**Background**

A consumer brand wants a foldable GPS camera quadcopter for hobby flyers who film holidays and sport. It will be made under contract. Buyers carry it in a shoulder bag, fly several packs in a row and land on grass or gravel. It sells in the lower middle of the market, so cost weighs heavily, but it must not feel like a toy.

**Goals**

- Fly for 0.27 h (16 minutes) on a charge, at a mean draw of 56 W. The brand's chargers serve 7.6 V packs.
- Reach 40 km/h, and keep its control link at 1.6 km in the open.
- Give 3 N of thrust per rotor on a fresh battery, and lift at least twice its own weight on a part-used one.
- Hold its position by satellite outdoors, and near the ground without satellites.
- Let the pilot aim the camera in flight from straight up to straight down.
- Fold and unfold by hand without tools. Change the battery without tools, and a propeller with one screwdriver.

**Constraints**

- Take-off mass: 500 g at most.
- Folded, without propeller blades: 270 × 150 × 90 mm at most.
- With the arms open, take a 20 N sideways push at any motor.
- Survive a drifting landing, with 5 N up and 3 N sideways at one foot, without a propeller touching the body.
- Air temperature: 0 to 40 °C, including the heat of continuous video.
- Record on a standard microSD card (15 × 11 × 1 mm) that the user can reach from outside.
- Volume: 60,000 a year.
- Processes and suppliers are open.

The designer's answer:

**Flight time sets the propeller**

I budget 380 g. My tally of the pieces comes to about 452 g, an estimate still to be weighed, so I size the drive for that: 4.4 N, or 1.11 N a rotor.

A 154 mm propeller of 75 mm pitch then needs about 0.0114 N m at 7,300 rpm, which is 8.7 W at the shaft. With motor and controller at two thirds, four rotors draw 52 W. Some 6 W for electronics makes 58 W. Two lithium polymer cells of 2,400 mAh hold 7.6 × 2.4 = 18.2 Wh, or 17 minutes with a tenth kept in reserve.

Cells of 2,050 mAh would save about 15 g and hold the draw to 56 W, but with the same reserve they last only 15 minutes. The larger ones are 11.3 mm thick against 9.6, which makes the pack 3.4 mm taller. It can only grow upward, since the folded pods stand close beside the pack and behind the tail. The tail's roof falls less toward its end, to clear the latch's hook.

A 127 mm propeller would fold smaller. But hover power rises as the diameter falls: 52 × 154/127 = 63 W, 69 W in all and 14 minutes. It loses.

The pitch follows from the speed. At 11,000 rpm, 75 mm gives 13.8 m/s, or 50 km/h, which leaves room above 40.

**Motors without gears**

The propeller wants 11,000 rpm, and a motor of 1,800 rpm per volt runs at 13,680 unloaded on 7.6 V. So it drives directly, and there is no gear to wear or whine. An 1806 outrunner gives 0.018 N m rated and 0.032 peak. Hover takes 0.011. Full throttle takes 0.027 for 2.5 N, in bursts only.

I buy stators, magnets and MR52 bearings. The base and bell cap are turned from 6061 aluminium, since the air gap is only 0.25 mm and the bearing seats must be true to each other. The flux ring is turned from free-cutting steel. The blades and hub are glass-filled nylon. Diagonal rotors share a hand.

**Two arms on one pin**

The obvious layout gives each arm its own hinge, with the rear pair at the tail. But the battery fills the tail. Between the pack's side at 16.8 mm and the inner wall at 24.5 mm lie 7.7 mm, and a knuckle is 12.4 mm across. The tail would have to grow by about 10 mm.

So both arms of a side turn on one pin behind the shoulder, the front arm below the rear one. The rear arm folds 29.5° and the front arm 124°. The rear arms fold first. Folded, the rear pods clear the battery's path by about 0.8 mm a side as drawn. An error of 0.07 mm at the stop uses that up, so the tool has to be trimmed there.

The 20 N push sizes the hinge:

- **Front stop:** 20 × 102.5 = 2.05 N m meets a buttress about 9.9 mm from the pin, so 207 N on about 11 mm², or 19 MPa.
- **Rear stop:** 20 × 143 = 2.86 N m meets a gusset about 12 mm from the pin, so 234 N and about 22 MPa.
- **Pin:** push and stop together load it with 245 N at the rear knuckle, between lugs 24.1 mm apart. That is 1.1 N m on a 2.95 mm pin, or 445 MPa. It is headed from boron steel and hardened to class 8.8, which yields at 640.

In each arm a 24 N spring presses an acetal wedge onto a 40° ramp, which holds the arm against its stop without rattle. The ramp alone gives 24 × tan 40° × 5.8 mm = 0.12 N m in front. Motor reaction and air drag need about 0.04. Friction should raise the hold to about 0.4 N m, to be tested.

**Arms that are open below**

A closed tube would resist twist best, but it cannot be moulded in one piece with wires laid in it. I mould each arm in PA6-GF30 as a channel 10.6 mm wide, open below, with thin diagonal braces under its roof: four in front, eight behind. A screwed cover hides the wires. Under the 20 N push the rear root, at its wire notch, sees about 22 MPa and the front root about 15.

Landing twists the pods by an estimated 3.5° in front and 5.2° behind. At a blade's tip that is 77 × sin 5.2° = 7 mm. The motors stand high enough that the tips pass about 9 mm or more over the roof.

**A camera that looks both ways**

A stabilised gimbal would keep the horizon level, but it adds two motors, their control and mass to a product where cost weighs heavily. I tilt the camera on one axis between two prongs of the nose, and cut the roof and floor away there. Looking down, it stays 16.9 mm above the ground, so it has to be levelled before landing on gravel or grass.

A micro servo gives 0.03 N m. Even with all of its estimated 11 g at the bezel, the camera needs 0.011 × 9.81 × 0.0266 = 0.003. The fork floats on four foam pads, with 0.6 mm of play before the shells catch it.

**Body, battery and heat**

The lower shell carries everything. A web on each side runs back to the rear tail tower and supports the battery. An inner frame bridges the hinges and holds the flight board and GPS. Shells and frame are PC-ABS mouldings with 1.1 mm walls. At 60,000 a year tooling is soon paid for, and the shapes follow from it: draft, cored bosses, and slides at the lamps, card slot and fork.

The battery slides in from the tail. A hatch in the belly below it would take the place of the video module and its cooling vents. The latch lies in the pack's end, where the hand that presses it also pulls.

The video module gives 2 W through a 14 × 20 × 1 mm pad to an aluminium plate over the vents. The pad costs 2 × 0.001/(3 × 0.00028) = 2.4 K. The tray above it is closed, to shield the cells. The card comes out through a recess in the starboard flank.

**Wires and radio**

Each arm carries three 24 AWG phases and two lamp wires. They leave close to the pin, bow freely as the arm folds, and are pressed into a comb, so that folding does not work their plug. The camera's cable runs through its hollow trunnion.

Full throttle draws 26 A. The processor limits it to 30, the plug and protection board bear 40, and the fuse is 50.

At 1.6 km and 2.4 GHz the path loses about 104 dB. From +20 dBm to −100 dBm that leaves 16 dB before antenna gain. The antennas stand upright.

**Assembly and service**

1. Hinge pins, lamps, antennas, belly sensor and video module go into the lower shell; then the fork with its camera, the tray and the power board.
2. Finished front arms, shims and rear arms drop onto the pins. The frame closes over them.
3. Flight board, GPS, button, tail cover and top shell follow, with ten screws from below.
4. Propellers and battery come last.

A propeller comes off with its one cross-head screw. An arm can be replaced once the top shell, tail cover and frame are off; for a front arm, the rear arm above it must come off too.

**Check against the brief**

- **16 minutes at 56 W:** the draw is missed by calculation, at 58 W. Hinge locks of a guessed 10 g raise it to 52 × (462/452)^1.5 + 6 = 60 W. To come back to 56 W even then, the propeller has to grow to about 154 × 54/50 = 166 mm; its load on the motor and its clearances have to be worked out. The time is to be tested, and a weak spot: with a tenth kept in reserve and the locks aboard, it is 0.9 × 18.2/60 = 0.273 h, barely over the goal.
- **40 km/h and 1.6 km:** to be tested; the workings leave margin.
- **3 N a rotor:** to be tested. It needs 0.027 × 3/2.5 = 0.032 N m, the motor's peak, with nothing to spare, so a stronger motor has to be chosen with the wider propeller.
- **Twice its weight:** to be tested. By calculation the rotors lift 10 N against 4.4, but with hinge locks twice the weight is 2 × 0.462 × 9.81 = 9.1 N. The new drive must be sized for that too.
- **Position hold:** equipped with GPS, compass, optical flow and ultrasonic height; to be tested.
- **Camera up and down:** drawn for ±90°, which is all of the servo's 180°. A centring error costs view at one end, so the servo needs more travel. The horizon tilts with the aircraft, the price of a single axis.
- **Folding, battery and propeller by hand or one screwdriver:** met, with about 4 N at a pod, a thumb's press of 2.2 mm and one screw. Spare screws must come with threadlocker on.
- **500 g:** to be weighed. The estimate is about 452 g, over my own budget because the body is long, and 462 with the hinge locks, which must fit in the 48 g left.
- **Folded size:** met, 238 × 133 × 78 mm without blades, of 270 × 150 × 90 allowed. Blades laid straight along the rear arms stand about 64 mm out behind the pods.
- **20 N at a motor:** toward the stops, met by calculation at the pin (445 of 640 MPa), the arms' roots (22 of about 100 for damp PA6-GF30) and the gussets' roots (234 × 2.15/15 = 34 of about 50 for PC-ABS); to be confirmed on moulded parts. Not shown for the rear heel: its walls beside the detent's pocket are 1.1 mm thick, and their stress has to be worked out. Missed the other way: at about 4 N the arm leaves its detent and folds. Each arm needs a lock at its hinge that a finger releases and that bears the same 2.05 N m in front and 2.86 behind; it costs parts and room, and its load on pin and knuckle has to be worked out.
- **Drifting landing:** to be tested. The rear pod's twist is one weak spot; the detents are another, since 3 N sideways at a foot comes close to the 4 N that folds an arm. The hinge locks have to take this load.
- **0 to 40 °C:** to be tested with video running. Before that, the rise from the aluminium plate to the air has to be worked out.
- **microSD from outside:** met; the card stands 2 mm out of a slot of 11.8 × 1.6 mm.
- **Cost:** not costed. Prices for the parts, and for tools that yield 60,000 sets a year, are needed before release.

**Still open**

The model that follows has the detents alone and the 154 mm propeller.

- **Hinge locks:** hold up the release of the whole aircraft.
- **Wider propeller:** holds up the release of the propeller and the motor.
- **Tilt servo with more travel:** holds up the release of the servo.

design.py (build123d, millimetres) builds the pieces and their assembly, and ends with product, the parts list, where each made piece names the folder of its shop programs. Its other words: bodies: what moves as one, the first standing still; joins: how the copies of a body hold; joints: a tree, each at 0 in the pose drawn; stops: copies that meet at the end of a range; followers: pushed along until they touch; springs: their two ends; cables: drawn only; order: each copy with the way it comes from, and how far; show: about six seconds of the product at work; yearly: how many are made in a year; spec: the ratings, loads, sizes and flows of such a product; drives: what moves each axis; tools: tool points with their payload; balances: it walks, flies, swims or balances. Part 1 of 3:

FILE: design.py
"""Folding GPS camera quadcopter. x points to port, y aft, z up; it stands on its four legs with the arms open."""

import math
from functools import cache

from build123d import *


# Mouldings and their screws
WALL, RIB, DRAFT = 1.1, 1.0, 1.0
CORE_DRAFT, SEAM_GAP, LEAD_IN = 0.6, 0.1, 0.3
GATE_SINK = 0.4  # a gate on a face that slides or fits lies this far below it, so that its scar stays clear
# Thread-forming screws
SCREW_D, SCREW_L, SHELL_SCREW_L, PILOT_D = 1.7, 6, 8, 1.35
CLEAR_D, BOSS_D, WELL_D = 1.9, 3.8, 3.9

# Body. Rows of the roof and of the seam below it: y, half width of the crease, its height, crown between the creases
ROOF = [(-114, 27.3, 56.4, 1.9), (-100, 27, 61.3, 1.8), (-86, 26.6, 64.4, 1.6), (-70, 26, 66.6, 1.3), (-50, 25, 67.7, 1),
        (-26, 23.8, 67.8, 0.8), (2, 22.4, 66.7, 0.7), (35, 20.4, 65, 0.6), (72, 18, 62.8, 0.5), (112, 15.3, 61.4, 0.5)]
SEAM = [(-114, 27, 53.2, 0.5), (-98, 27, 57.1, 0.5), (-80, 27, 59.5, 0.5), (-58, 27, 60.5, 0.5), (-30, 27, 60, 0.5), (4, 27, 58.5, 0.5)]
ROOF_BEVEL, SEAM_BEVEL, ROOF_T = 26.5, 20, 1.1
NOSE_Y, NOSE_X, WING_X, SHOULDER_Y = -108.5, 27.3, 39.3, -96.5
WING_END_Y, WAIST_Y, SPLIT_Y, BODY_X = -17, -11.5, -2.5, 25.3
BELT_Z, BELLY_Z, WING_Z = 55, 19.5, 37
CHIN_Z, CHIN_Y, LIP_Z = 31, -98, 42
LIP_Y, CHEEK_X, BELLY_CHAMFER = -90, 20, 2
FLANK_TUCK, SHOULDER_TUCK = 6, 3
TAIL_X, TAIL_Y, TAIL_Z, TAIL_RAKE = 25.6, 106, 25, 8
TONGUE_X, TONGUE_Y = 9, 5.5
NOTCH_X, NOTCH_Y, NOTCH_TOP_X = 14.2, -68, 15.6
FORK_FRONT_Y, FORK_STEP_Z = -102.6, 56
BUTTON_Y, BUTTON_D, BUTTON_Z = -22, 11.4, 67.9
DISH_D, COLLAR_Z, CROWN_Z = 17, 65.6, 66.5
BUTTON_PLAY, SWITCH_TRAVEL = 0.5, 0.25  # the play takes up the tolerances of shell, frame, board and switch
BUTTON_TRAVEL = BUTTON_PLAY + SWITCH_TRAVEL
# One spring returns both the button and the battery's latch
RETURN_D, RETURN_WIRE, RETURN_L, RETURN_FREE = 4.6, 0.4, 7.8, 12
LAMP_X, LAMP_Y, LAMP_Z, LAMP_FACE = 32, -109.3, 47.1, 7.6
LENS, LENS_L, LED_PITCH = 5.6, 6.5, 2.5
PAD_AT = (19.6, -92)
TOWER_D, TOWER_Z, TAIL_TOWER_Z, DECK_T, COLLAR_H = 6.2, 50.3, 46, 1.5, 1
NOSE_TOWER, FRAME_TOWERS, TAIL_TOWERS = (19.3, -99), [(21.3, -48), (21.3, -7.5)], [(20.6, 43), (20.6, 90)]
VENT_W, VENT_L, VENT_PITCH, VENT_Y = 1.6, 14, 4, (-16, 24, 58)
# The backbone: a web on each side from the last frame tower through both tail towers, with its height at each, and the ribs that stand
# out from it behind the tail cover's flanks
WEB_X, WEB_T, WEB_TOPS, FLANK_RIBS, FLANK_PLAY = 22.6, 0.9, (44, 32, 26), (11, 29, 66), 0.15
CARD_W, CARD_Z, CARD_RECESS = 11, 24.5, (8.5, 22, 31)  # microSD; the finger's recess: half length, floor, top
LAP_X, LAP_L, LAP_Z = 6, 1.4, 65.9  # the ledge on which the top shell's tongue lies
FLOOR_Z, DECK_Z = BELLY_Z + WALL, TOWER_Z + DECK_T

# Arm hinges: both arms of a side turn on one pin, the front arm below the rear one
HINGE, KNUCKLE_R, LUG_Z, LUG_T = (33, -27), 6.2, 26.2, 2.6
LUG_X, LUG_LEDGE, UPPER_LUG_Z = 39.8, 0.4, 52.4
BAY = [(22, -43.5), (46, -36), (46, -14), (22, -14)]
FRONT_Z0, FRONT_Z1, SHIM_D = 26.5, 37.8, 11
SHIM_T, SHIM_BORE, REAR_Z1 = 0.5, 3.1, 50
REAR_Z0 = FRONT_Z1 + SHIM_T
FRONT_ANGLE, FRONT_L, FRONT_FOLD = -45.5, 102.5, 124
REAR_ANGLE, REAR_L, REAR_OFFSET, REAR_FOLD = 59, 143, 6.4, 29.5
# The pin's knurled neck is pressed into the lower lug, and each knuckle bears on the pin over its whole height
PIN_D, PIN_BORE, PIN_NECK_D, PIN_HEAD_D, PIN_HEAD_H = 2.95, 3.05, 3.3, 5.5, 1.5
PIN_SEAT_Z, PIN_END_Z, PIN_TAP_L, HINGE_SCREW_L = 22, 56.2, 6.8, 6
CORING_D, CORING_R, CORING = 2, 3.7, {"front": (-100, -45, 38), "rear": (45, 135, 225, 315)}  # holes that thin the knuckles
# Each knuckle has a heel with a sprung detent in it, DETENT_R from the pin
HEEL_W, HEEL_R, DETENT_R = 8.8, {"front": 9.2, "rear": 14}, {"front": 5.8, "rear": 8}
HEEL_ANGLE = {"front": 180, "rear": 180 - REAR_ANGLE}
DETENT_W, DETENT_L, DETENT_H, DETENT_T, DETENT_PLAY = 4.4, 6.4, 7.6, 1.6, 0.1
# At each end stop the detent's wedge is still on the ramp of its notch, DETENT_LIFT deep, and presses the arm against the stop with its
# spring's 24 N. About 4 N at the pod moves it off: 0.4 N m in front, 0.55 behind
TOOTH_H, TOOTH_TIP, TOOTH_RAMP, DETENT_LIFT, NOTCH_H = 1, 0.8, 40, 0.6, 0.9
SPRING_D, SPRING_WIRE, SPRING_L, SPRING_FREE, PIP_H = 4.2, 0.7, 7.6, 9.7, 1.2
# End stops. The rear arm's heel swings between two gussets under the frame; folded, the rear pods leave the battery's way free.
# The front arm meets a buttress on its lug when open, and the rear arm when folded
BUTTRESS_X, BUTTRESS_H, GUSSET_T, GUSSET_H = (8.5, 12), 4.5, 3, 4
# The arms' roots: thickness of their roofs and of the rear one's walls, where these begin to thin and where they end; the rear one's
# notch for the wires
ROOT_T, ROOT_X, WIRE_NOTCH_X, WIRE_NOTCH_H = 2.4, (14, 20), (7.2, 11.6), 5
DETENT_Z = TOOTH_H - DETENT_LIFT

# Arms, pods and legs, in the arm's frame: x from the hinge along the arm
ARM_W, FRONT_SHIFT, FRONT_POD_Z, FRONT_RISE_X = 10.6, 3.4, 29, 89
# Rows of the front arm's flare into its pod: x from the rotor's axis, both sides, top, edge radius
FLARE = [(-34, FRONT_SHIFT - ARM_W / 2, FRONT_SHIFT + ARM_W / 2, FRONT_Z1, 1.2), (-28, -2, 8.7, 38.1, 1.2), (-23, -2.6, 8.7, 38.8, 1.4),
         (-19, -3.8, 8.8, 39.8, 2), (-16, -5.3, 9, 41.3, 3.2), (-13, -7.2, 9.4, 43.7, 5), (-10.5, -8.8, 9.9, 45.9, 7),
         (-7.5, -10.2, 10.5, 47.1, 8), (-4, -11, 11, 47.3, 8.4)]
REAR_STEP, REAR_STEP_SKEW, REAR_TOP_ROOT = 13.6, 23, 61.1
REAR_TOP_END, REAR_CANT, REAR_FACET_Y, REAR_BLEND = 52.3, 20, 2.6, (9, 6.2)
REAR_SLOPE = (REAR_TOP_ROOT - REAR_TOP_END) / (REAR_L - REAR_STEP)
POD_R, POD_DRAFT, POD_WELL = 11.9, 2.5, 4.7
POD_FLOOR, FRONT_SEAT_Z, REAR_SEAT_Z = 1.6, 50.3, 52.8
COVER_T, COVER_START, FRONT_COVER_SCREWS, REAR_COVER_SCREWS = 1, 7, (22, 82), (26, 112)
FRONT_COVER_START, REAR_COVER_START, CUP_H, LEG_SCREW_Y = 12.5, 20.3, 2.8, 8.4
# Braces zigzag from wall to wall under each arm's roof and keep its channel from twisting: where they begin and end, and their number.
# The front ones end BRACE_Z above the arm's underside, over the wires; the rear ones are BRACE_H deep
BRACES, BRACE_T, BRACE_Z, BRACE_H = {"front": (31, 73, 4), "rear": (30, 108, 8)}, 0.85, 2.8, 7
FLANK_T = {"front": WALL, "rear": 0.9}  # the walls between which they stand
CONE_Z, CONE_R, CONE_SHIFT = 22.5, 9.5, 2.6
FRONT_FIN = [(0, 6, 10.8, 7.1), (FRONT_POD_Z - 1.4, 3.6, 12.3, 8.4)]  # height, flat inner face, round outer face, half width
REAR_FIN = [(0, 5.4, 10.6, 7.4), (REAR_Z0 - 0.6, 3.6, 12.4, 9.4)]
LEG_LAMP_X, SOCKET_H = -1.5, 4.5
SOLE_T, SOLE_X = 1, {"front": 8.4, "rear": 8}
SOLE = [(-2.3, -6.9, 0.8), (0.1, -6.9, 0.8), (3.2, 0, 9), (0.1, 6.9, 0.8), (-2.3, 6.9, 0.8)]

# 1806 motor, z from its foot; M2 foot holes at the standard 12 and 16 mm
BASE_D, BASE_T, TUBE_D, SHOULDER_D = 21, 2.6, 6.4, 7.4
FOOT_HOLES, LEAD_HOLE_D, LEAD_HOLE_R = (16, 12), 4.1, 7.4
STATOR_D, STATOR_Z, STATOR_H, TEETH = 18, 5.6, 6, 12
POLES, AIR_GAP, MAGNET_H = 14, 0.25, 6.6
# MR52 bearings and DIN 6799 clip
BEARING_D, BEARING_W, SHAFT_D, SHAFT_Z0 = 5, 2.5, 2, -1.3
SHAFT_Z1, CLIP_D, CLIP_W = 16, 1.5, 0.5
BELL_D, RING_BORE, RING_Z0, RING_Z1 = 23, 21.4, 5.1, 14
CAP_RIM_Z, CAP_Z, SPIGOT_Z = 14.9, 15.3, 13
STUD_D, STUD_FLATS, FLATS_Z = 5.8, 4.8, 17.3
STUD_Z, STUD_THREAD_Z = 21.8, 17.4
# Three press fits and the bore between the bearings
BEARING_SEAT, SHAFT_SEAT = BEARING_D - 0.01, SHAFT_D + 0.02
SPIGOT_D, SHAFT_WAY = RING_BORE + 0.04, 4.4
PORTS, PORT_R, PORT_D = 3, 7.4, 2.8
PORT_W, PORT_SPAN, PORT_ANGLE = 1.8, 17, -72
TUBE_Z = STATOR_Z + STATOR_H

# Propeller: 154 mm by 75 mm pitch. Blade rows: radius, leading edge, trailing edge, thickness, thickness at the trailing edge
HUB_D, HUB_Z, EAR_D, EAR_Z0 = 10.4, 25.2, 6.6, 16.8
EAR_Z1, PIVOT_R, BLADE_Z, EYE_D = 24.2, 7.7, 20.6, 5.8
EYE_T, EYE_PLAY, EYE_BORE = 2.8, 0.2, 1.75
EAR_WAIST, EAR_BLEND = (5.4, 2.8), (1.2, 0.7)
PROP_HEAD_D, PROP_HEAD_H, PROP_SCREW_L = 6.6, 1.4, 5.5
PROP_RECESS, BLADE_PIN_D, BLADE_PIN_HEAD = (1.6, 0.4, 1), 1.6, (3, 0.7)
PROP_PITCH, BLADE_MAX_ANGLE, BLADE_CONING, BLADE_SWING = 75, 22, 2, (-103, 99)
BLADE = [(9.2, 2, -2, 2.4, 1.6), (11.6, 2.5, -2.4, 2.3, 1.5), (14.4, 5.8, -4.4, 2, 0.7), (18, 7.3, -7, 1.7, 0.4), (24, 7.9, -8.7, 1.5, 0.3),
         (32, 7.9, -9.5, 1.4, 0.3), (42, 7.3, -9.6, 1.3, 0.3), (53, 6, -8.8, 1.2, 0.3), (63, 4.1, -7.7, 1.05, 0.3),
         (70, 2.5, -6.8, 0.9, 0.3), (74.5, 1.3, -6.1, 0.9, 0.3), (77, -0.5, -4.7, 0.9, 0.3)]
# The section, as shares of the chord and of the thickness: a round nose, and a tail that closes late, so that it fills
AEROFOIL = [(0, 0), (0.02, 0.42), (0.1, 0.8), (0.3, 1), (0.6, 0.82), (0.85, 0.56), (0.95, 0.4), (1, 0)]
PROP_ANGLES = {"front left": 42, "front right": 138, "rear left": 153, "rear right": 33}

# Camera, from its tilt axis
TILT_Y, TILT_Z, CAMERA_W = -81, 43.5, 26.4
CAMERA_R, CAMERA_EDGE, CAMERA_NECK_Y = 11.3, 4.6, -21.4
CAMERA_NOSE_Y, BEZEL_Y, BEZEL_T = -24.4, -26.6, 1.1
CAMERA_SCREW, SENSOR_Y, SENSOR_W, BARREL_D = (8, -13.5), -7.5, 14, 7
HUB_BOSS_D, HUB_BOSS_X, BUSH_D, BUSH_BORE = 8, 10, 5.6, 3.4
BUSH_X, BUSH_FLANGE, BUSH_SCREW_Y, BUSH_SLIT = 21.4, 1.2, -5.8, 1.3
# The fork floats on four foam pads, at about 30 Hz, and has FORK_PLAY all round to the shells, which catch it in a crash
FORK_PAD, FORK_FEET, FORK_PLAY = (6, 6, 4), [(19, -91.5), (19, -66.2)], 0.6
SERVO_L, SERVO_W, SERVO_X0 = 20, 8.4, 16.4
SERVO_X1, SERVO_TAB_X, SERVO_TAB_T = 34, 21.4, 1.2
SERVO_HOLES, SERVO_BOSS_D, SERVO_SHAFT = (-6.5, 18.1), 7, (4, 3)

# Boards and sensors: half width, front and rear edge, underside, screws
POWER_BOARD, POWER_T, POWER_SCREWS = (17.4, -60, 7, 34), 1.2, [(x, y) for x in (-14, 14) for y in (-56.6, 3.6)]
FLIGHT_BOARD, FLIGHT_T, FLIGHT_SCREWS = (17.4, -39, 6, 54.2), 1.0, [(x, y) for x in (-14, 14) for y in (-35.6, 2.6)]
GPS_BOARD, GPS_SCREWS = (13.6, -63.5, -42.5, 54.2), [(-11.4, -53), (11.4, -53)]
VIDEO_BOARD, VIDEO_SCREWS, CARD_Y = (16.5, 6.5, 38, 26), [(-13.5, 35), (13.5, 11)], 20
SENSOR_BOARD, SENSOR_SCREWS, SONAR_Y = (9, -62, -28, 26.8), [(0, -59), (0, -31)], -50
SONAR_D, FLOW_Y, FLOW_D, PLATE_R = 10, -38.5, 6, 2
# The video module's processor lies under it and gives its heat through a pad to a plate over the belly's vents
VIDEO_CHIP, HEAT_PAD = (2, 24, 2.5), (14, 20, 1)
SPREADER, SPREADER_T, SPREADER_Z, SPREADER_RIBS, PEG_D = (10.6, -4, 66), 0.5, 22.2, (15, 33, 47.5), 2
# The gyro hangs under the deck on a steel plate and four foam pads, at about 60 Hz
GYRO_BOARD, GYRO_T, GYRO_Y, WEIGHT_T, GYRO_PAD = (6, -7, 7, 0), 0.8, -30, 1, (4, 4, 5)
# Each arm has a keyed, latching six-way plug (Molex Pico-Lock, 2 mm pitch); its five wires are pressed into a comb beside the board
ARM_SOCKET_X, ARM_PLUG_Y, ARM_PITCH, COMB_X = 7.4, {"front": -34, "rear": -17}, 2, 18.3
LINK_AT, NOSE_LAMP_SOCKET = (0, -2.9), (13, -50.5)
SOCKETS = {"link": (0, 2.2), "video": (-12.2, -4.4), "gps": (-4.8, -35.4), "sensor": (5.6, -35.4), "servo": (13, -28.5),
           "gyro": (0.4, -29.4), "antenna": (-13, -29.5)}
# The modules have side-entry JST SH sockets: length and height of one, and how far its plug stands out
SH_L, SH_H, SH_PLUG = 4.3, 2.9, 2
VIDEO_PLUG_Y, SENSOR_PLUG_Y, GPS_PLUG_Y, CAMERA_PLUG, COAX_PLUG = 11.5, -62, -42.7, (-3.5, 9), (8, 35)
SWITCH_H, SWITCH_BODY_H = 5, 3.5
BAROMETER_AT, BAROMETER_RING, BAROMETER_CUP = (12, -16.6), (10.4, 4.4, 3), (7.4, 2.1)
# The dipoles stand upright, so that they radiate all round: control in the starboard cheek, video in the tail's corners
ANTENNA_D, ANTENNA_L, ANTENNA_Z, ANTENNA_GRIP = 3.2, 26, 25, 5
ANTENNAS = [(-20.6, -73), (-20.6, 98.5), (20.6, 98.5)]

# Wires
PHASE_D, SIGNAL_D, COAX_D, CAMERA_CABLE_D = 1.1, 0.6, 0.8, 1.2
TAB_D, WIRE_LANE, WIRE_LEVELS, WIRE_PITCH, HARNESS_Z = 2, 2.9, (3.6, 4.8, 6, 7, 7.7), 1.5, 62.6
PLUG_WAYS, PLUG_WIRE_Z = (-2, 0, 2, -1, 1), POWER_BOARD[3] + POWER_T + 1  # three phases, with the lamp's wires between them

# Battery, its tray and its latch
TRAY_Z, TRAY_Y1, TRAY_SCREW = 31.7, 102.5, (20.6, 66)
BULKHEAD_Y, BULKHEAD_Z, RAIL_H = 10, 47, 4
PACK_X, PACK_Z0, PACK_Z1, PACK_END_Y = 16.8, 31.7, 58.4, 115
PACK_WALL, PACK_PLAY, PACK_TRAVEL = 1, 0.25, 96
PACK_KEY, PACK_LEAD_IN, PACK_GUIDE_Y = 3, 0.7, 40  # both upper edges are bevelled, so that the mouth refuses a pack that is upside down
CELL_W, CELL_L, CELL_T = 30, 74, 11.3
CELL_Y, PACK_BOARD_Y, PARTITION_Y = 19.8, 16.8, 94.3
PLUG_W, PLUG_H, PLUG_HOLE_D, PLUG_LEGS = 14, 6, 1.6, [(x, 4) for x in (-4.5, -1.5, 1.5, 4.5)]
# The latch lies in the pack's end, behind a partition. The thumb presses it right over its spring, the fingers hold a ridge under the
# pack, and the same grip pulls the pack out
LATCH_Y, LATCH_BORE, LATCH_FOOT_Z, LATCH_TRAVEL = 107.6, 5.2, 42.4, 2.2
THUMB_D, THUMB_Z, LATCH_T, GRIP_H = 10, 61, 1.6, 1.4
HOOK_W, HOOK_Y, HOOK_H, HOOK_RAMP = 8, (96.1, 99.7), 1.8, 30
LATCH_SEAT_Z = THUMB_Z - LATCH_T


def tan(angle):
    return math.tan(math.radians(angle))


def polar(r, angle):
    return r * math.cos(math.radians(angle)), r * math.sin(math.radians(angle))


def both(*solids):
    """The solids and their images on the starboard side."""
    return [s for solid in solids for s in (solid, solid.mirror(Plane.YZ))]


def whole(half):
    """An outline from its port half, listed from nose to tail."""
    return [*half, *[(-c[0], *c[1:]) for c in reversed(half)]]


def prism(corners, z0, z1, lean=DRAFT, grow=0, at=None):
    """A drafted extrusion of an anticlockwise outline of corners (x, y, radius), moved out by grow. Its sides lean in toward z1,
    counted from the height at; lean may list one angle a side."""
    count, at, way = len(corners), z0 if at is None else at, math.copysign(1, z1 - z0)
    leans = lean if isinstance(lean, list) else [lean] * count
    points = [Vector(c[0], c[1]) for c in corners]
    normals = [(b - a).normalized().cross(Vector(0, 0, 1)) for a, b in zip(points, points[1:] + points[:1])]

    def corner(k, z):
        m, n = normals[k - 1], normals[k]
        p, q = (grow - tan(leans[i]) * (z - at) * way for i in (k - 1, k))
        return points[k] + Vector(p * n.Y - q * m.Y, q * m.X - p * n.X) / m.cross(n).Z + Vector(0, 0, z)

    low, high = ([corner(k, z) for k in range(count)] for z in (z0, z1))
    loops = [low, high, *[[low[k - 1], low[k], high[k], high[k - 1]] for k in range(count)]]
    solid = Solid(Shell([Face(Wire.make_polygon(loop)) for loop in loops])).fix()
    radii = {k: round(c[2] + grow * math.copysign(1, normals[k - 1].cross(normals[k]).Z), 3)
             for k, c in enumerate(corners) if len(c) > 2 and c[2]}
    for radius in sorted({r for r in radii.values() if r > 0.1}):
        solid = solid.fillet(radius, [solid.edges().sort_by(lambda e: (e.center() - (low[k] + high[k]) / 2).length)[0]
                                      for k in radii if radii[k] == radius])
    return solid


def bar(x0, x1, y0, y1, z0, z1, lean=CORE_DRAFT, r=0, grow=0, at=None):
    """A drafted rib, pad or pocket on a rectangle."""
    x0, x1, y0, y1 = min(x0, x1), max(x0, x1), min(y0, y1), max(y0, y1)
    return prism([(x0, y0, r), (x1, y0, r), (x1, y1, r), (x0, y1, r)], z0, z1, lean, grow, at)


def post(x, y, d, z0, z1, lean=CORE_DRAFT):
    """A drafted boss or core pin, d across at z0, that narrows toward z1."""
    plane, length = Plane((x, y, z0), x_dir=(0.6, 0.8, 0), z_dir=(0, 0, z1 - z0)), abs(z1 - z0)
    return Solid.make_cone(d / 2, d / 2 - tan(lean) * length, length, plane) if lean else Solid.make_cylinder(d / 2, length, plane)


def peg(y, z, d, x0, x1, lean=0):
    """The same along x."""
    return post(y, z, d, x0, x1, lean).moved(Plane.YZ.location)


def across(points, x0, x1):
    """A side profile of points (y, z), drawn out from x0 to x1."""
    return Solid.extrude(Face(Wire.make_polygon([(x0, y, z) for y, z in points])), (x1 - x0, 0, 0))


def sector(r0, r1, start, span, z0, z1):
    """Part of a ring round the z axis."""
    return Solid.revolve(Face(Wire.make_polygon([(r0, 0, z0), (r1, 0, z0), (r1, 0, z1), (r0, 0, z1)])), span, Axis.Z).rotate(Axis.Z, start)


def tower(x, y, z0, z1):
    """A hollow screw tower from the outer face z0 to z1: its body, the well for the screw's head, and the screw's hole."""
    seat = z1 - math.copysign(WALL, z1 - z0)
    return post(x, y, TOWER_D, z1, z0, -CORE_DRAFT), post(x, y, WELL_D, seat, z0 - math.copysign(3, z1 - z0),
                                                          -CORE_DRAFT), post(x, y, CLEAR_D, seat, z1, 0)


def pilot(x, y, z0, z1):
    """The cored hole of a boss, with its lead-in at z0."""
    return post(x, y, PILOT_D, z0, z1) + post(x, y, SCREW_D + 0.1, z0, z0 + math.copysign(0.3, z1 - z0), 45)


def even(rows, count):
    """Rows at even steps of their first value, on smooth curves through the given rows: a loft through uneven sections bulges."""
    steps = [b[0] - a[0] for a, b in zip(rows, rows[1:])]
    rates = [[(v - u) / h for u, v in zip(a, b)] for a, b, h in zip(rows, rows[1:], steps)]
    slopes = [rates[0], *([2 * p * q / (p + q) if p * q > 0 else 0 for p, q in zip(a, b)] for a, b in zip(rates, rates[1:])), rates[-1]]
    out = []
    for i in range(count):
        s, k = i * sum(steps) / (count - 1), 0
        while k < len(steps) - 1 and s > steps[k]:
            s, k = s - steps[k], k + 1
        t, h = s / steps[k], steps[k]
        out.append([(1 + 2 * t) * (1 - t) ** 2 * a + t * (1 - t) ** 2 * h * p + t * t * (3 - 2 * t) * b + t * t * (t - 1) * h * q
                    for a, b, p, q in zip(rows[k], rows[k + 1], slopes[k], slopes[k + 1])])
    return out


@cache
def under(rows, bevel, lift=0.0):
    """All that lies under a crowned surface with a bevel down each side."""
    sections = []
    for y, x, z, crown in even(rows, 2 * len(rows)):
        z, edge = z + lift, z + lift - (50 - x) * tan(bevel)
        sides = Wire.make_polygon([(x, y, z), (50, y, edge), (50, y, 5), (-50, y, 5), (-50, y, edge), (-x, y, z)], close=False)
        sections.append(Wire([Edge.make_three_point_arc((-x, y, z), (0, y, z + crown), (x, y, z)), *sides.edges()]))
    return Solid.make_loft(sections)


def roof(sunk=0.0):
    return under(tuple(ROOF), ROOF_BEVEL, -sunk)


def seam(lift=0.0):
    return under(tuple(SEAM), SEAM_BEVEL, lift)


# ---------------------------------------------------------------- body
def top_plan(inset=0.0, end=SPLIT_Y):
    half = [(NOSE_X, NOSE_Y, 1.5), (WING_X, SHOULDER_Y, 3), (WING_X, WING_END_Y, 6), (BODY_X, WAIST_Y, 1), (BODY_X, end)]
    return prism(whole(half), 45, 75, 1.5, -inset, BELT_Z)


def top_notch(grow=0.0):
    return prism(whole([(NOTCH_TOP_X + 0.5, NOSE_Y - 10), (NOTCH_TOP_X - 0.8, NOTCH_Y + 0.8, 4)]), 75, 45, 3, grow, 64)


def tongue(grow=0.0):
    return bar(-TONGUE_X, TONGUE_X, SPLIT_Y - 3, TONGUE_Y, 60, 75, 0, 1, grow)


def make_top_shell():
    with BuildPart() as shell:
        add(top_plan() + tongue())
        add(top_notch(), mode=Mode.SUBTRACT)
        add(roof(), mode=Mode.INTERSECT)
        add(seam(SEAM_GAP), mode=Mode.SUBTRACT)
        add((top_plan(WALL, TONGUE_Y + 5) - top_notch(WALL)) & roof(ROOF_T), mode=Mode.SUBTRACT)
        inside = [post(0, BUTTON_Y, DISH_D + 1.6, COLLAR_Z, 72, -DRAFT)]
        for x, y in [NOSE_TOWER, *FRAME_TOWERS]:  # screw bosses
            inside += both(post(x, y, BOSS_D, DECK_Z, 72, -CORE_DRAFT))
        for y in (-78, -58):  # ribs that locate it in the lower shell
            inside += both(bar(WING_X - 5, WING_X - WALL - 0.35, y - RIB / 2, y + RIB / 2, BELT_Z - 0.5, 66, -CORE_DRAFT),
                           bar(WING_X - 2, WING_X - WALL / 2, y - RIB / 2, y + RIB / 2, BELT_Z + 2, 66, -CORE_DRAFT))
        # The cup that shuts the barometer's foam ring against light and draught
        d, z = BAROMETER_CUP[0], FLIGHT_BOARD[3] + FLIGHT_T + BAROMETER_CUP[1]
        inside.append(post(*BAROMETER_AT, d, z, 72, -CORE_DRAFT) - post(*BAROMETER_AT, d - 1.8, z, 72))
        inside.append(bar(-BODY_X, BODY_X, -40 - RIB / 2, -40 + RIB / 2, 64, 72, -CORE_DRAFT))
        add([solid & roof(ROOF_T / 2) for solid in inside])
        add([hole for x, y in [NOSE_TOWER, *FRAME_TOWERS] for hole in both(pilot(x, y, DECK_Z, DECK_Z + 8.5))], mode=Mode.SUBTRACT)
        add(post(0, BUTTON_Y, BUTTON_D + 0.4, COLLAR_Z - 1, 72, 0), mode=Mode.SUBTRACT)
        add(post(0, BUTTON_Y, BUTTON_D, BUTTON_Z - 0.9, BUTTON_Z + 2, -62), mode=Mode.SUBTRACT)
    return shell.part


def make_button():
    with BuildPart() as button:
        with BuildSketch(Plane.XZ):
            with BuildLine():
                r, stem = BUTTON_D / 2, FLIGHT_BOARD[3] + FLIGHT_T + SWITCH_H + BUTTON_PLAY
                Polyline((r - 0.05, BUTTON_Z - 0.5), (r, COLLAR_Z), (r + 1.1, COLLAR_Z), (r + 1.1, COLLAR_Z - 1), (r - 1.1, COLLAR_Z - 1),
                         (r - 1.2, CROWN_Z), (1.7, CROWN_Z), (1.25, stem), (0, stem), (0, BUTTON_Z))
                TangentArc((0, BUTTON_Z), (r - 0.05, BUTTON_Z - 0.5), tangent=(1, 0))
            make_face()
        revolve(axis=Axis.Z)
    return button.part


def tail_plan(z0, z1, inset=0.0, front=SPLIT_Y + 0.5, rake=TAIL_RAKE):
    return prism(whole([(TAIL_X, front), (TAIL_X, TAIL_Y, 5)]), z0, z1, [CORE_DRAFT, rake, CORE_DRAFT, math.copysign(CORE_DRAFT, z0 - z1)],
                 -inset, TAIL_Z)


def pack_key(grow=0.0):
    """What the bevels along the pack's upper edges take off."""
    x, z = PACK_X - PACK_KEY + grow * math.sqrt(2), PACK_Z1
    return both(Solid.extrude(Face(Wire.make_polygon([(x - 2, 0, z + 2), (x + 6, 0, z - 6), (x + 6, 0, z + 2)])), (0, PACK_END_Y + 5, 0)))


def pack_mouth():
    x = PACK_X + PACK_PLAY
    return bar(-x, x, TAIL_Y - 12, TAIL_Y + 10, TAIL_Z - 3, PACK_Z1 + PACK_PLAY, at=PACK_Z0) - pack_key(PACK_PLAY)


def card_scallop():
    """The tail cover's share of the finger's recess round the memory card."""
    half, _, top = CARD_RECESS
    y0, y1 = CARD_Y - half, CARD_Y + half
    outline = [(y0 - 0.2, TAIL_Z - 1), (y1 + 0.2, TAIL_Z - 1), (y1 - 1, top, 4), (y0 + 1, top, 4)]
    return prism(outline, -TAIL_X - 2, -WEB_X, 0).moved(Plane.YZ.location)


def make_tail_cover():
    with BuildPart() as cover:
        add(tail_plan(TAIL_Z + SEAM_GAP, 75))
        add(roof(), mode=Mode.INTERSECT)
        add(tail_plan(TAIL_Z - 2, 75, WALL, SPLIT_Y - 5) & roof(ROOF_T), mode=Mode.SUBTRACT)
        add([tongue(0.15), pack_mouth(), card_scallop()], mode=Mode.SUBTRACT)
        inside, top = [], PACK_Z1 + PACK_PLAY
        for x, y in TAIL_TOWERS:  # screw bosses
            inside += both(post(x, y, BOSS_D, TAIL_TOWER_Z, 72, -CORE_DRAFT),
                           bar(x, TAIL_X - 1.1, y - RIB / 2, y + RIB / 2, TAIL_TOWER_Z + COLLAR_H + 0.4, 72, -CORE_DRAFT))
        # The guide over the battery's nose, the square ledge behind which its hook catches, and the ledge under the tongue
        ramp = across([(PACK_GUIDE_Y - 12, top), (PACK_GUIDE_Y + 1, top), (PACK_GUIDE_Y + 1, top + 8)], -2, 2)
        inside += [bar(-RIB / 2, RIB / 2, BULKHEAD_Y + 2, PACK_GUIDE_Y, top, 72, -CORE_DRAFT) - ramp,
                   bar(-HOOK_W / 2 - 2, HOOK_W / 2 + 2, HOOK_Y[1] + 0.2, TAIL_Y, top, 72, -CORE_DRAFT) & tail_plan(TAIL_Z, 75, WALL / 2),
                   bar(-LAP_X, LAP_X, TONGUE_Y + 0.15, TONGUE_Y + 0.15 + RIB, LAP_Z - RIB, 72, 0),
                   bar(-LAP_X, LAP_X, TONGUE_Y - LAP_L, TONGUE_Y + RIB, LAP_Z - RIB, LAP_Z, 0)]
        add([solid & roof(ROOF_T / 2) for solid in inside])
        add([hole for x, y in TAIL_TOWERS for hole in both(pilot(x, y, TAIL_TOWER_Z, TAIL_TOWER_Z + 9.5))], mode=Mode.SUBTRACT)
    return cover.part


def keel(inset=0.0):
    """The narrow lower body from chin to tail, or the room inside it."""
    k, low, edge = inset * 0.42, BELLY_Z + inset, TAIL_X - inset
    half = [(CHEEK_X, NOSE_Y + 0.3, 1.5), (BODY_X, SHOULDER_Y, 6), (BODY_X, SPLIT_Y + 2 + 2 * inset)]
    solid = prism(whole(half), 66, low, CORE_DRAFT, -inset, BELT_Z + 4) + tail_plan(TAIL_Z + inset, low, inset, rake=DRAFT)
    chin = across([(CHIN_Y + k, low), (CHIN_Y + k - 22, low + 22 * (CHIN_Z - BELLY_Z) / (CHIN_Y - NOSE_Y)), (-130, low - 5),
                   (CHIN_Y + k + 5, low - 5 * (CHIN_Z - BELLY_Z) / (CHIN_Y - NOSE_Y))], -40, 40)
    x = TAIL_X - 0.4 - BELLY_CHAMFER - k
    bilge = Solid.extrude(Face(Wire.make_polygon([(x - 1, -120, low - 1), (edge + 4, -120, low - 1),
                                                  (edge + 4, -120, low + edge + 4 - x)])), (0, 240, 0))
    return solid.cut(chin, *both(bilge))


def wings(inset=0.0):
    """The wide upper body with both prongs, or the room inside it."""
    (x0, y0), (x1, y1) = BAY[:2]
    at_x = lambda x: y0 + (y1 - y0) * (x - x0) / (x1 - x0) + (2 if not inset else -0.4)
    half = [(NOSE_X, NOSE_Y, 1.5), (WING_X, SHOULDER_Y, 3), (WING_X, at_x(WING_X)), (10, at_x(10))]
    leans = [SHOULDER_TUCK, FLANK_TUCK, DRAFT, DRAFT]
    solid = prism(whole(half), 66, WING_Z + inset, [*leans, *leans[-2::-1], DRAFT], -inset, BELT_Z)
    rise = (LIP_Z - WING_Z) / (LIP_Y - NOSE_Y)
    return solid - across([(LIP_Y + 10, WING_Z + inset - 10 * rise), (LIP_Y - 30, WING_Z + inset + 30 * rise), (LIP_Y - 30, WING_Z - 8)],
                          -50, 50)


def bay():
    """The room on the port side in which the knuckles turn."""
    return prism(BAY, LUG_Z, 70, -CORE_DRAFT)


def lower_lug(inset, top, bottom, root=BODY_X - 2, lean=2):
    """A layer of the lug on which the front arm turns, or the hollow under it."""
    return prism([(root - inset, BAY[0][1] + 0.9), (LUG_X, -37.6, 3), (LUG_X, -21, 4), (root - inset, BAY[2][1] - 0.5)], top, bottom, lean,
                 -inset)


def nose_lamp():
    """The port lamp's housing, a low pyramid on the shoulder."""
    h = LAMP_FACE / 2
    return bar(LAMP_X - h, LAMP_X + h, LAMP_Z - h, LAMP_Z + h, -LAMP_Y, -SHOULDER_Y - 1, [-2, -8, -17, -8], 0.8).moved(Plane.XZ.location)


def lens_seat(depth=LENS_L):
    """The pocket for a lamp lens, from z = 0 down."""
    return bar(-LENS / 2, LENS / 2, -LENS / 2, LENS / 2, 1, -depth, CORE_DRAFT, 0.6, 0.08, 0)


NOSE_LAMP = Location(Plane((LAMP_X, LAMP_Y, LAMP_Z), x_dir=(1, 0, 0), z_dir=(0, -1, 0)))


def wedge(height, width):
    """A detent's wedge, width along x, that rises that far from its tip at z = 0."""
    tip, base = TOOTH_TIP / 2, TOOTH_TIP / 2 + height / tan(TOOTH_RAMP)
    return across([(-tip, 0), (tip, 0), (base, height), (-base, height)], -width / 2, width / 2)


def notch_places(end):
    """Where an arm's detent drops in, seen from the hinge: a little past the open and past the folded stop."""
    angle, fold = (FRONT_ANGLE, FRONT_FOLD) if end == "front" else (REAR_ANGLE, REAR_FOLD)
    past = (NOTCH_H - DETENT_LIFT) / tan(TOOTH_RAMP)
    return [Rot(0, 0, angle + HEEL_ANGLE[end] + turn) * Pos(DETENT_R[end], way * past) for turn, way in ((0, -1), (fold, 1))]


def notches(end):
    """What is cut into a lug whose face is z = 0, below it."""
    return [wedge(NOTCH_H + 0.02, DETENT_W + 0.8).moved(place * Pos(0, 0, -NOTCH_H)) for place in notch_places(end)]


def pin_bore(x, y, z0, z1):
    """The bore for a hinge pin, which enters at z0."""
    return post(x, y, PIN_BORE, z0, z1, 0) + post(x, y, PIN_BORE + 2 * LEAD_IN, z0, z0 + LEAD_IN + 0.1, 45)


def buttress():
    """The block on the lower lug that the front arm meets when it is open. Its face has no draft."""
    top = LUG_Z + BUTTRESS_H
    block = bar(*BUTTRESS_X, -20, FRONT_SHIFT - ARM_W / 2, LUG_Z, top, [DRAFT, DRAFT, 0, DRAFT])
    return block.moved(Pos(*HINGE) * Rot(0, 0, FRONT_ANGLE)) & lower_lug(0, LUG_Z, top)


def shell_towers():
    return [(*NOSE_TOWER, DECK_Z), *[(x, y, TOWER_Z) for x, y in FRAME_TOWERS], *[(x, y, TAIL_TOWER_Z) for x, y in TAIL_TOWERS]]


def camera_well(grow=0.0, end=NOTCH_Y):
    return bar(-NOTCH_X, NOTCH_X, NOSE_Y - 10, end, 70, 10, -CORE_DRAFT / 2, 0 if grow else 3, grow, BELT_Z)


def over_tail(z):
    """The room that the tail cover takes above the lower shell's rim."""
    return bar(-60, 60, SPLIT_Y, TAIL_Y + 30, 100, z, at=BELT_Z + 4)


def card_recess():
    """The finger's recess in the starboard flank, back to the web, and the slot through the web for a microSD card."""
    half, floor, _ = CARD_RECESS
    return [bar(-TAIL_X - 1, -WEB_X - 0.3, CARD_Y - half, CARD_Y + half, floor, TAIL_Z + 1, 0),
            bar(-TAIL_X - 1, WEB_T + 0.6 - WEB_X, CARD_Y - CARD_W / 2 - 0.4, CARD_Y + CARD_W / 2 + 0.4, CARD_Z - 0.3, CARD_Z + 1.3, 0)]


def backbone():
    """The port web that carries the tail, its lap behind the tail cover's front edge and its ribs behind the flank."""
    rows = [(y, top) for (_, y), top in zip([FRAME_TOWERS[1], *TAIL_TOWERS], WEB_TOPS)]
    side = across([(rows[0][0], BELLY_Z), (rows[-1][0], BELLY_Z), *reversed(rows)], 0, TAIL_X)
    solids = [bar(WEB_X - WEB_T, WEB_X, y0, y1, top, BELLY_Z, -0.5) for (y0, top), (y1, _) in zip(rows, rows[1:])]
    for y0, y1 in [(rows[0][0], SPLIT_Y + 2), *[(y - WALL / 2, y + WALL / 2) for y in FLANK_RIBS]]:
        solids += [bar(WEB_X - WEB_T / 2, TAIL_X - WALL - FLANK_PLAY, y0, y1, WEB_TOPS[0], BELLY_Z, -CORE_DRAFT, at=TAIL_Z),
                   bar(WEB_X, TAIL_X - WALL / 2, y0, y1, TAIL_Z, BELLY_Z, -CORE_DRAFT)]
    return [solid & side for solid in solids]


def wire_comb(end):
    """The rib into whose notches an arm's wires are pressed, so that folding does not work their plug."""
    y, half, z = ARM_PLUG_Y[end], 2 * ARM_PITCH + PHASE_D / 2 + RIB, PLUG_WIRE_Z
    slots = [bar(COMB_X - 1, COMB_X + 2, y + k * ARM_PITCH - PHASE_D / 2, y + k * ARM_PITCH + PHASE_D / 2, z - PHASE_D / 2, z + 2, 0)
             for k in PLUG_WAYS]
    return bar(COMB_X, COMB_X + WEB_T, y - half, y + half, z + PHASE_D, BELLY_Z, -0.5) - slots


def antenna_socket(x, y):
    """A cup on the floor, slit toward the middle for the antenna's lead."""
    top, way = ANTENNA_Z + ANTENNA_GRIP, math.copysign(1, x)
    slit = bar(x + way * 0.7, x - way * 5, y - 0.6, y + 0.6, FLOOR_Z, top + 1, -CORE_DRAFT)
    return post(x, y, ANTENNA_D + 2, top, BELLY_Z, -CORE_DRAFT) - post(x, y, ANTENNA_D + 0.06, ANTENNA_Z, top, -CORE_DRAFT) - slit


SPREADER_PEGS = [(-6, SPREADER_RIBS[0]), (6, SPREADER_RIBS[2])]


def make_lower_shell():
    with BuildPart() as shell:
        add([keel(), wings(), *both(lower_lug(0, LUG_Z, LUG_Z - LUG_T), lower_lug(LUG_LEDGE, LUG_Z - LUG_T, BELLY_Z), nose_lamp())])
        add(seam() + bar(-40, 40, SPLIT_Y, TAIL_Y + 5, 10, TAIL_Z + 3, 0), mode=Mode.INTERSECT)
        add(over_tail(TAIL_Z), mode=Mode.SUBTRACT)
        prong_tips = bar(-NOTCH_X - WALL, NOTCH_X + WALL, NOSE_Y - 5, FORK_FRONT_Y - FORK_PLAY, 70, 10, -CORE_DRAFT, 0, 0, BELT_Z + 4)
        add((keel(WALL) + wings(WALL)) - prong_tips, mode=Mode.SUBTRACT)
        add([camera_well(), *both(bay(), lower_lug(WALL + LUG_LEDGE + 0.1, LUG_Z - LUG_T, BELLY_Z - 1, BODY_X + 0.8, -DRAFT))],
            mode=Mode.SUBTRACT)
        # hinge bearings, screw towers and the seats of the boards
        inside = both(*[tower(x, y, BELLY_Z - 1, z)[0] for x, y, z in shell_towers()])
        web = TOWER_D / 2 - 0.5
        for (x, y), top in zip(FRAME_TOWERS + TAIL_TOWERS, (WING_Z + 0.6, TOWER_Z, TAIL_Z - 0.5, TAIL_Z - 0.5)):
            inside += both(bar(x, BODY_X - 0.7, y - web, y + web, top, BELLY_Z, -CORE_DRAFT))
        bosses = [(*p, board[3]) for board, screws in ((POWER_BOARD, POWER_SCREWS), (VIDEO_BOARD, VIDEO_SCREWS),
                                                       (SENSOR_BOARD, SENSOR_SCREWS)) for p in screws]
        bosses += [(side * TRAY_SCREW[0], TRAY_SCREW[1], TRAY_Z - WALL) for side in (1, -1)]
        inside += [post(x, y, BOSS_D, z, BELLY_Z, -CORE_DRAFT) for x, y, z in bosses]
        inside += both(*backbone(), *[wire_comb(end) for end in ARM_PLUG_Y])
        inside += [antenna_socket(x, y) for x, y in ANTENNAS]
        # Collars that take the tail cover's bosses, ribs under the tray, ribs and pegs for the heat spreader
        inside += both(*[post(x, y, TOWER_D, TAIL_TOWER_Z, TAIL_TOWER_Z + COLLAR_H) for x, y in TAIL_TOWERS])
        inside += [bar(-PACK_X + 1, PACK_X - 1, y - RIB / 2, y + RIB / 2, TRAY_Z - WALL, BELLY_Z, -CORE_DRAFT)
                   - bar(-11, 11, y - 2, y + 2, SPREADER_Z, 40, -DRAFT) for y in (SPREADER_RIBS[2], TAIL_TOWERS[1][1])]
        inside += [bar(-SPREADER[0], SPREADER[0], y - RIB / 2, y + RIB / 2, SPREADER_Z, BELLY_Z, -CORE_DRAFT) for y in SPREADER_RIBS[:2]]
        inside += [post(x, y, PEG_D - 0.1, BELLY_Z, SPREADER_Z + 1.1) for x, y in SPREADER_PEGS]
        hull = keel(WALL / 2) + bar(-TAIL_X, TAIL_X, SPLIT_Y + 1, TAIL_Y, TAIL_Z - 1, 60, 0)
        add([solid & hull for solid in inside])
        # The battery's sill, level with the tray and bevelled outside
        edge = TAIL_Y - 0.1 - (TRAY_Z - TAIL_Z) * tan(TAIL_RAKE) - PACK_LEAD_IN
        sill = bar(-PACK_X, PACK_X, edge - 0.6, TAIL_Y + 1, FLOOR_Z - 0.5, TRAY_Z, at=TAIL_Z)
        sill -= across([(edge, TRAY_Z), (edge + 3, TRAY_Z - 3), (edge + 3, TRAY_Z)], -TAIL_X, TAIL_X)
        add(sill & (tail_plan(TAIL_Z, TRAY_Z, 0.1) + tail_plan(TAIL_Z, BELLY_Z, 0.1, rake=DRAFT)))
        add(both(post(*HINGE, PIN_NECK_D + 3.4, PIN_SEAT_Z, LUG_Z - 1, -DRAFT), buttress()))
        add(bar(-TAIL_X, -WEB_X, *FLANK_RIBS[:2], CARD_RECESS[1], BELLY_Z, 0) & keel(WALL / 2))  # floor of the card's recess
        holes = [cut for x, y, z in shell_towers() for cut in both(*tower(x, y, BELLY_Z, z)[1:])]
        holes += [pilot(x, y, z, max(z - 9, FLOOR_Z - 0.2)) for x, y, z in bosses]
        holes += both(*[post(x, y, BOSS_D + 0.2, TAIL_TOWER_Z, TAIL_TOWER_Z + COLLAR_H, -8) for x, y in TAIL_TOWERS])
        holes += both(post(*HINGE, PIN_NECK_D - 0.02, BELLY_Z, LUG_Z + 1, 0),
                      post(*HINGE, PIN_NECK_D + 2 * LEAD_IN, PIN_SEAT_Z, PIN_SEAT_Z + LEAD_IN + 0.1, 45),
                      *[notch.moved(Pos(*HINGE, LUG_Z)) for notch in notches("front")])
        holes += both(lens_seat().moved(NOSE_LAMP), post(0, 0, 4.2, -LENS_L + 1, -14, CORE_DRAFT).moved(NOSE_LAMP))
        # belly sensors and vents
        holes += [post(0, SONAR_Y, SONAR_D + 0.6, BELLY_Z - 1, FLOOR_Z + 1, 0), post(0, FLOW_Y, FLOW_D + 0.6, BELLY_Z - 1, FLOOR_Z + 1, 0)]
        holes += [bar(k * VENT_PITCH - VENT_W / 2, k * VENT_PITCH + VENT_W / 2, y - VENT_L / 2, y + VENT_L / 2, FLOOR_Z + 1, BELLY_Z - 1, 0,
                      0.6) for y in VENT_Y for k in range(-2, 3)]
        add(holes + card_recess(), mode=Mode.SUBTRACT)
    return shell.part


def upper_lug(inset=0.0, z0=TOWER_Z):
    (x0, y0), (x1, y1) = BAY[:2]
    at_x = lambda x: y0 + (y1 - y0) * (x - x0) / (x1 - x0) + 0.1
    root = 16 - 3 * inset
    corners = [(root, at_x(root) + 0.01), (WING_X, at_x(WING_X)), (WING_X, WING_END_Y, 6), (BODY_X + 0.6, WAIST_Y - 0.3),
               (BODY_X + 0.6, BAY[2][1] + 0.1), (root, BAY[2][1] + 0.1)]
    return prism(corners, 66, z0, [DRAFT, FLANK_TUCK, DRAFT, DRAFT, DRAFT, DRAFT], -inset, BELT_Z)


def gusset():
    """A stop under the frame for the flank of a rear arm's heel that lies along -x from the hinge."""
    x, low, y = 0.3 - HEEL_R["rear"], TOWER_Z - GUSSET_H, HEEL_W / 2
    stop = y - (low - REAR_Z0) * tan(CORE_DRAFT)
    side = across([(stop, low), (y + 2.5, low), (y + 5.5, TOWER_Z + 0.2), (stop - (GUSSET_H + 0.2) * tan(CORE_DRAFT), TOWER_Z + 0.2)], x,
                  x + GUSSET_T)
    return side & bar(x, x + GUSSET_T, y - 2, y + 8, TOWER_Z + 1, low - 1)


def make_frame():
    """The inner frame: it bridges both hinges and carries the flight board and the GPS module."""
    with BuildPart() as frame:
        add(both(upper_lug() - bar(0, BODY_X - WALL, -60, 0, UPPER_LUG_Z, 70, -DRAFT)))
        add(seam(), mode=Mode.INTERSECT)
        add(both(upper_lug(WALL, UPPER_LUG_Z)), mode=Mode.SUBTRACT)
        # deck, skirts and bosses
        add(bar(-17, 17, GPS_BOARD[1] + 5, FLIGHT_BOARD[2], TOWER_Z, DECK_Z, 0, 3))
        add(both(*[bar(14, x + 2.3, y - 3, y + 3, TOWER_Z, DECK_Z, 0, 2) for x, y in FRAME_TOWERS]))
        add(both(bar(BODY_X - 1.5, BODY_X - 0.45, BAY[0][1] + 1.6, HINGE[1] - 10.8, LUG_Z + 0.2, TOWER_Z + 1, -CORE_DRAFT)))
        add(both(post(*HINGE, PIN_BORE + 3.4, PIN_END_Z, UPPER_LUG_Z - 1, -DRAFT)))
        for x, y in FLIGHT_SCREWS + GPS_SCREWS:
            add([post(x, y, BOSS_D, FLIGHT_BOARD[3], DECK_Z - 1, -CORE_DRAFT), post(x, y, BOSS_D, TOWER_Z - 1.5, TOWER_Z + 1, -CORE_DRAFT)])
        # the rear arms' stops, the ribs over stops and notches, and the rib and post under the power switch
        x = HINGE[0] - HEEL_R["rear"] + 0.3
        add(both(gusset().moved(Pos(*HINGE)), gusset().mirror(Plane.XZ).moved(Pos(*HINGE) * Rot(0, 0, REAR_FOLD)),
                 bar(x + 1, x + 1 + WALL, BAY[0][1] + 1, BAY[2][1] - 0.5, UPPER_LUG_Z + GUSSET_H, DECK_Z - 0.5, -CORE_DRAFT),
                 bar(x + 1.5, HINGE[0] - 2, HINGE[1] - 2, HINGE[1] - 2 + WALL, PIN_END_Z - 0.6, DECK_Z, -CORE_DRAFT)))
        add([bar(-x - 1, x + 1, BUTTON_Y - RIB / 2, BUTTON_Y + RIB / 2, TOWER_Z - 3, TOWER_Z + 0.5, -CORE_DRAFT),
             post(0, BUTTON_Y, 2.6, FLIGHT_BOARD[3], DECK_Z - 1, -DRAFT)])
        holes = [pilot(x, y, FLIGHT_BOARD[3], TOWER_Z - 2) for x, y in FLIGHT_SCREWS + GPS_SCREWS]
        holes += both(*[post(x, y, CLEAR_D, TOWER_Z - 1, DECK_Z + 1, 0) for x, y in FRAME_TOWERS])
        holes += both(pin_bore(*HINGE, TOWER_Z, PIN_END_Z + 1))
        holes += both(*[notch.mirror(Plane.XY).moved(Pos(*HINGE, TOWER_Z)) for notch in notches("rear")])
        holes += [bar(-9, 9, y0, y1, TOWER_Z - 1, DECK_Z + 1, 0, 2)
                  for y0, y1 in ((GPS_BOARD[1] + 9, FLIGHT_BOARD[1] + 2), (BUTTON_Y + 9, FLIGHT_BOARD[2] - 4))]
        add(holes, mode=Mode.SUBTRACT)
    return frame.part

def make_lens():
    """A lamp lens: a square cup over a 3 mm LED, its face at z = 0."""
    with BuildPart() as lens:
        add(bar(-LENS / 2, LENS / 2, -LENS / 2, LENS / 2, 0, -LENS_L, CORE_DRAFT, 0.6))
        add(post(0, 0, 3.15, -LENS_L, -1.2, CORE_DRAFT), mode=Mode.SUBTRACT)
    return lens.part


# ---------------------------------------------------------------- arms
def pod(x, y, seat, z0, inset=0.0):
    """A motor pod's outside, or the room under its floor."""
    top, depth = seat + POD_WELL, POD_WELL + POD_FLOOR if inset else 0
    return post(x, y, 2 * (POD_R - inset + depth * tan(POD_DRAFT)), top - depth, z0, -POD_DRAFT)


def pod_radius(seat, z):
    return POD_R + (seat + POD_WELL - z) * tan(POD_DRAFT)


def foot_holes():
    return [polar(FOOT_HOLES[k % 2] / 2, 45 + 90 * k) for k in range(4)]


def pod_cuts(x, y, seat):
    """The motor's well, the slots for its M2 screws at 12 to 16 mm, and the ways for its shaft and leads."""
    z0, (far, near) = seat - POD_FLOOR - 0.2, FOOT_HOLES
    slot = bar(near / 2 - 1.15, far / 2 + 1.15, -1.15, 1.15, seat + 1, z0, 0, 1.1)
    cuts = [post(0, 0, BASE_D + 0.3, seat, seat + POD_WELL + 1, -DRAFT), post(0, 0, 5.6, seat + 1, z0, 0),
            post(-LEAD_HOLE_R, 0, LEAD_HOLE_D + 0.4, seat + 1, z0, 0)]
    return [cut.moved(Pos(x, y)) for cut in cuts + [slot.rotate(Axis.Z, 45 + 90 * k) for k in range(4)]]


def pod_bosses(x, y, seat, z0):
    """The two bosses for a leg's screws, each ribbed to the pod's wall."""
    top, wall, bosses = seat - POD_FLOOR + 0.5, pod_radius(seat, z0) - 0.9, []
    for side in (1, -1):
        rib = bar(x - 0.7, x + 0.7, y + side * LEG_SCREW_Y, y + side * wall, z0 + 0.5, top, -CORE_DRAFT)
        bosses += [post(x, y + side * LEG_SCREW_Y, BOSS_D, z0, top, -CORE_DRAFT), rib & pod(x, y, seat, z0 - 1, WALL / 2)]
    return bosses


def detent_seat(end):
    """A detent's place in its arm: z points into its pocket, from the lug's face."""
    face = Pos(0, 0, LUG_Z) if end == "front" else Pos(0, 0, TOWER_Z) * Rot(180, 0, 0)
    return Rot(0, 0, HEEL_ANGLE[end]) * Pos(DETENT_R[end], 0) * face


def spring_pip(z0, z1):
    """A pip that a spring's end coil grips, so that spring and detent stay in the arm until it is fitted."""
    return post(0, 0, SPRING_D - 2 * SPRING_WIRE + 0.03, z0, z1, 2)


def knuckle_cuts(end, z0, z1):
    """The pin's bore, the detent's pocket and the coring, both from the lug's side."""
    depth, seat, w = DETENT_Z + DETENT_T + SPRING_L, detent_seat(end), DETENT_W / 2 - GATE_SINK
    pocket = bar(-w, w, -DETENT_L / 2, DETENT_L / 2, 0, depth, r=0.3, grow=DETENT_PLAY, at=DETENT_Z)
    pocket += post(0, 0, DETENT_W + 2 * DETENT_PLAY, 0, depth)  # rounded out for the spring and the detent's gate
    face, floor = seat.position.Z, (seat * Pos(0, 0, depth)).position.Z
    return [pin_bore(0, 0, z0, z1 + 0.1), (pocket - spring_pip(depth, depth - PIP_H)).moved(seat),
            *[post(*polar(CORING_R, angle), CORING_D, face, floor) for angle in CORING[end]]]


def heel(end, z0, z1, r):
    """The knuckle's heel."""
    return bar(0, HEEL_R[end], -HEEL_W / 2, HEEL_W / 2, z0, z1, r=r).rotate(Axis.Z, HEEL_ANGLE[end])


def front_floor(x):
    """The height of the front arm's underside, which rises from the knuckle to the pod."""
    return FRONT_Z0 + (FRONT_POD_Z - FRONT_Z0) * min(max((x - COVER_START) / (FRONT_RISE_X - COVER_START), 0), 1)


def under_front(lift=0.0):
    """All that lies under it."""
    corners = [(-40, 0), (FRONT_L + 40, 0), *[(x, front_floor(x) + lift) for x in (FRONT_L + 40, FRONT_RISE_X, COVER_START, -40)]]
    return Solid.extrude(Face(Wire.make_polygon([(x, -40, z) for x, z in corners])), (0, 80, 0))


def front_beam(inset=0.0):
    """The front arm's beam, which flares into its pod, or the channel inside it."""
    sections, z0 = [], FRONT_Z0 - 2 - inset
    for x, y0, y1, top, r in even([(-1 - 3 * inset - FRONT_L, *FLARE[0][1:]), *FLARE], 26):
        x, y0, y1, top = x + FRONT_L + inset / 2, y0 + inset, y1 - inset, top - inset
        low, high = (z0 - FRONT_Z0) * tan(1.5), (top - FRONT_Z0) * tan(1.5)
        face = Face(Wire.make_polygon([(x, y0 + low, z0), (x, y1 - low, z0), (x, y1 - high, top), (x, y0 + high, top)]))
        sections.append(face.fillet_2d(r - 0.6 * inset, face.vertices().sort_by(Axis.Z)[2:]).outer_wire())
    return Solid.make_loft(sections)


def front_wire_way():
    """The wires pass the knuckle on its inner side."""
    return bar(-KNUCKLE_R - 2, KNUCKLE_R + 1, HEEL_W / 2 + 0.1, FRONT_SHIFT + ARM_W / 2 - WALL - 0.6, FRONT_Z0 - 1, FRONT_Z1 - ROOT_T, 1.5,
               at=FRONT_Z0)


def rear_wire_way():
    """A low arch in the inner wall beside the knuckle."""
    (x0, x1), top = WIRE_NOTCH_X, REAR_Z0 + WIRE_NOTCH_H
    return prism([(x0 - 0.2, REAR_Z0 - 1), (x1 + 0.2, REAR_Z0 - 1), (x1, top, 1.8), (x0, top, 1.8)], -1, -ARM_W, 0).moved(Plane.XZ.location)


def braces(end, y, edge):
    """An arm's braces about its middle y, before they are trimmed to its channel; edge gives their lower edge at each x."""
    (x0, x1, count), width = BRACES[end], ARM_W - 2 * FLANK_T[end]
    pitch = (x1 - x0) / count
    half, angle = math.hypot(pitch, width) / 2 + 1, math.degrees(math.atan2(width, pitch))
    places = [Pos(x0 + (k + 0.5) * pitch, y) * Rot(0, 0, angle * (-1) ** k) for k in range(count)]
    return [bar(-half, half, -BRACE_T / 2, BRACE_T / 2, edge(at.position.X), REAR_TOP_ROOT, -CORE_DRAFT).moved(at) for at in places]
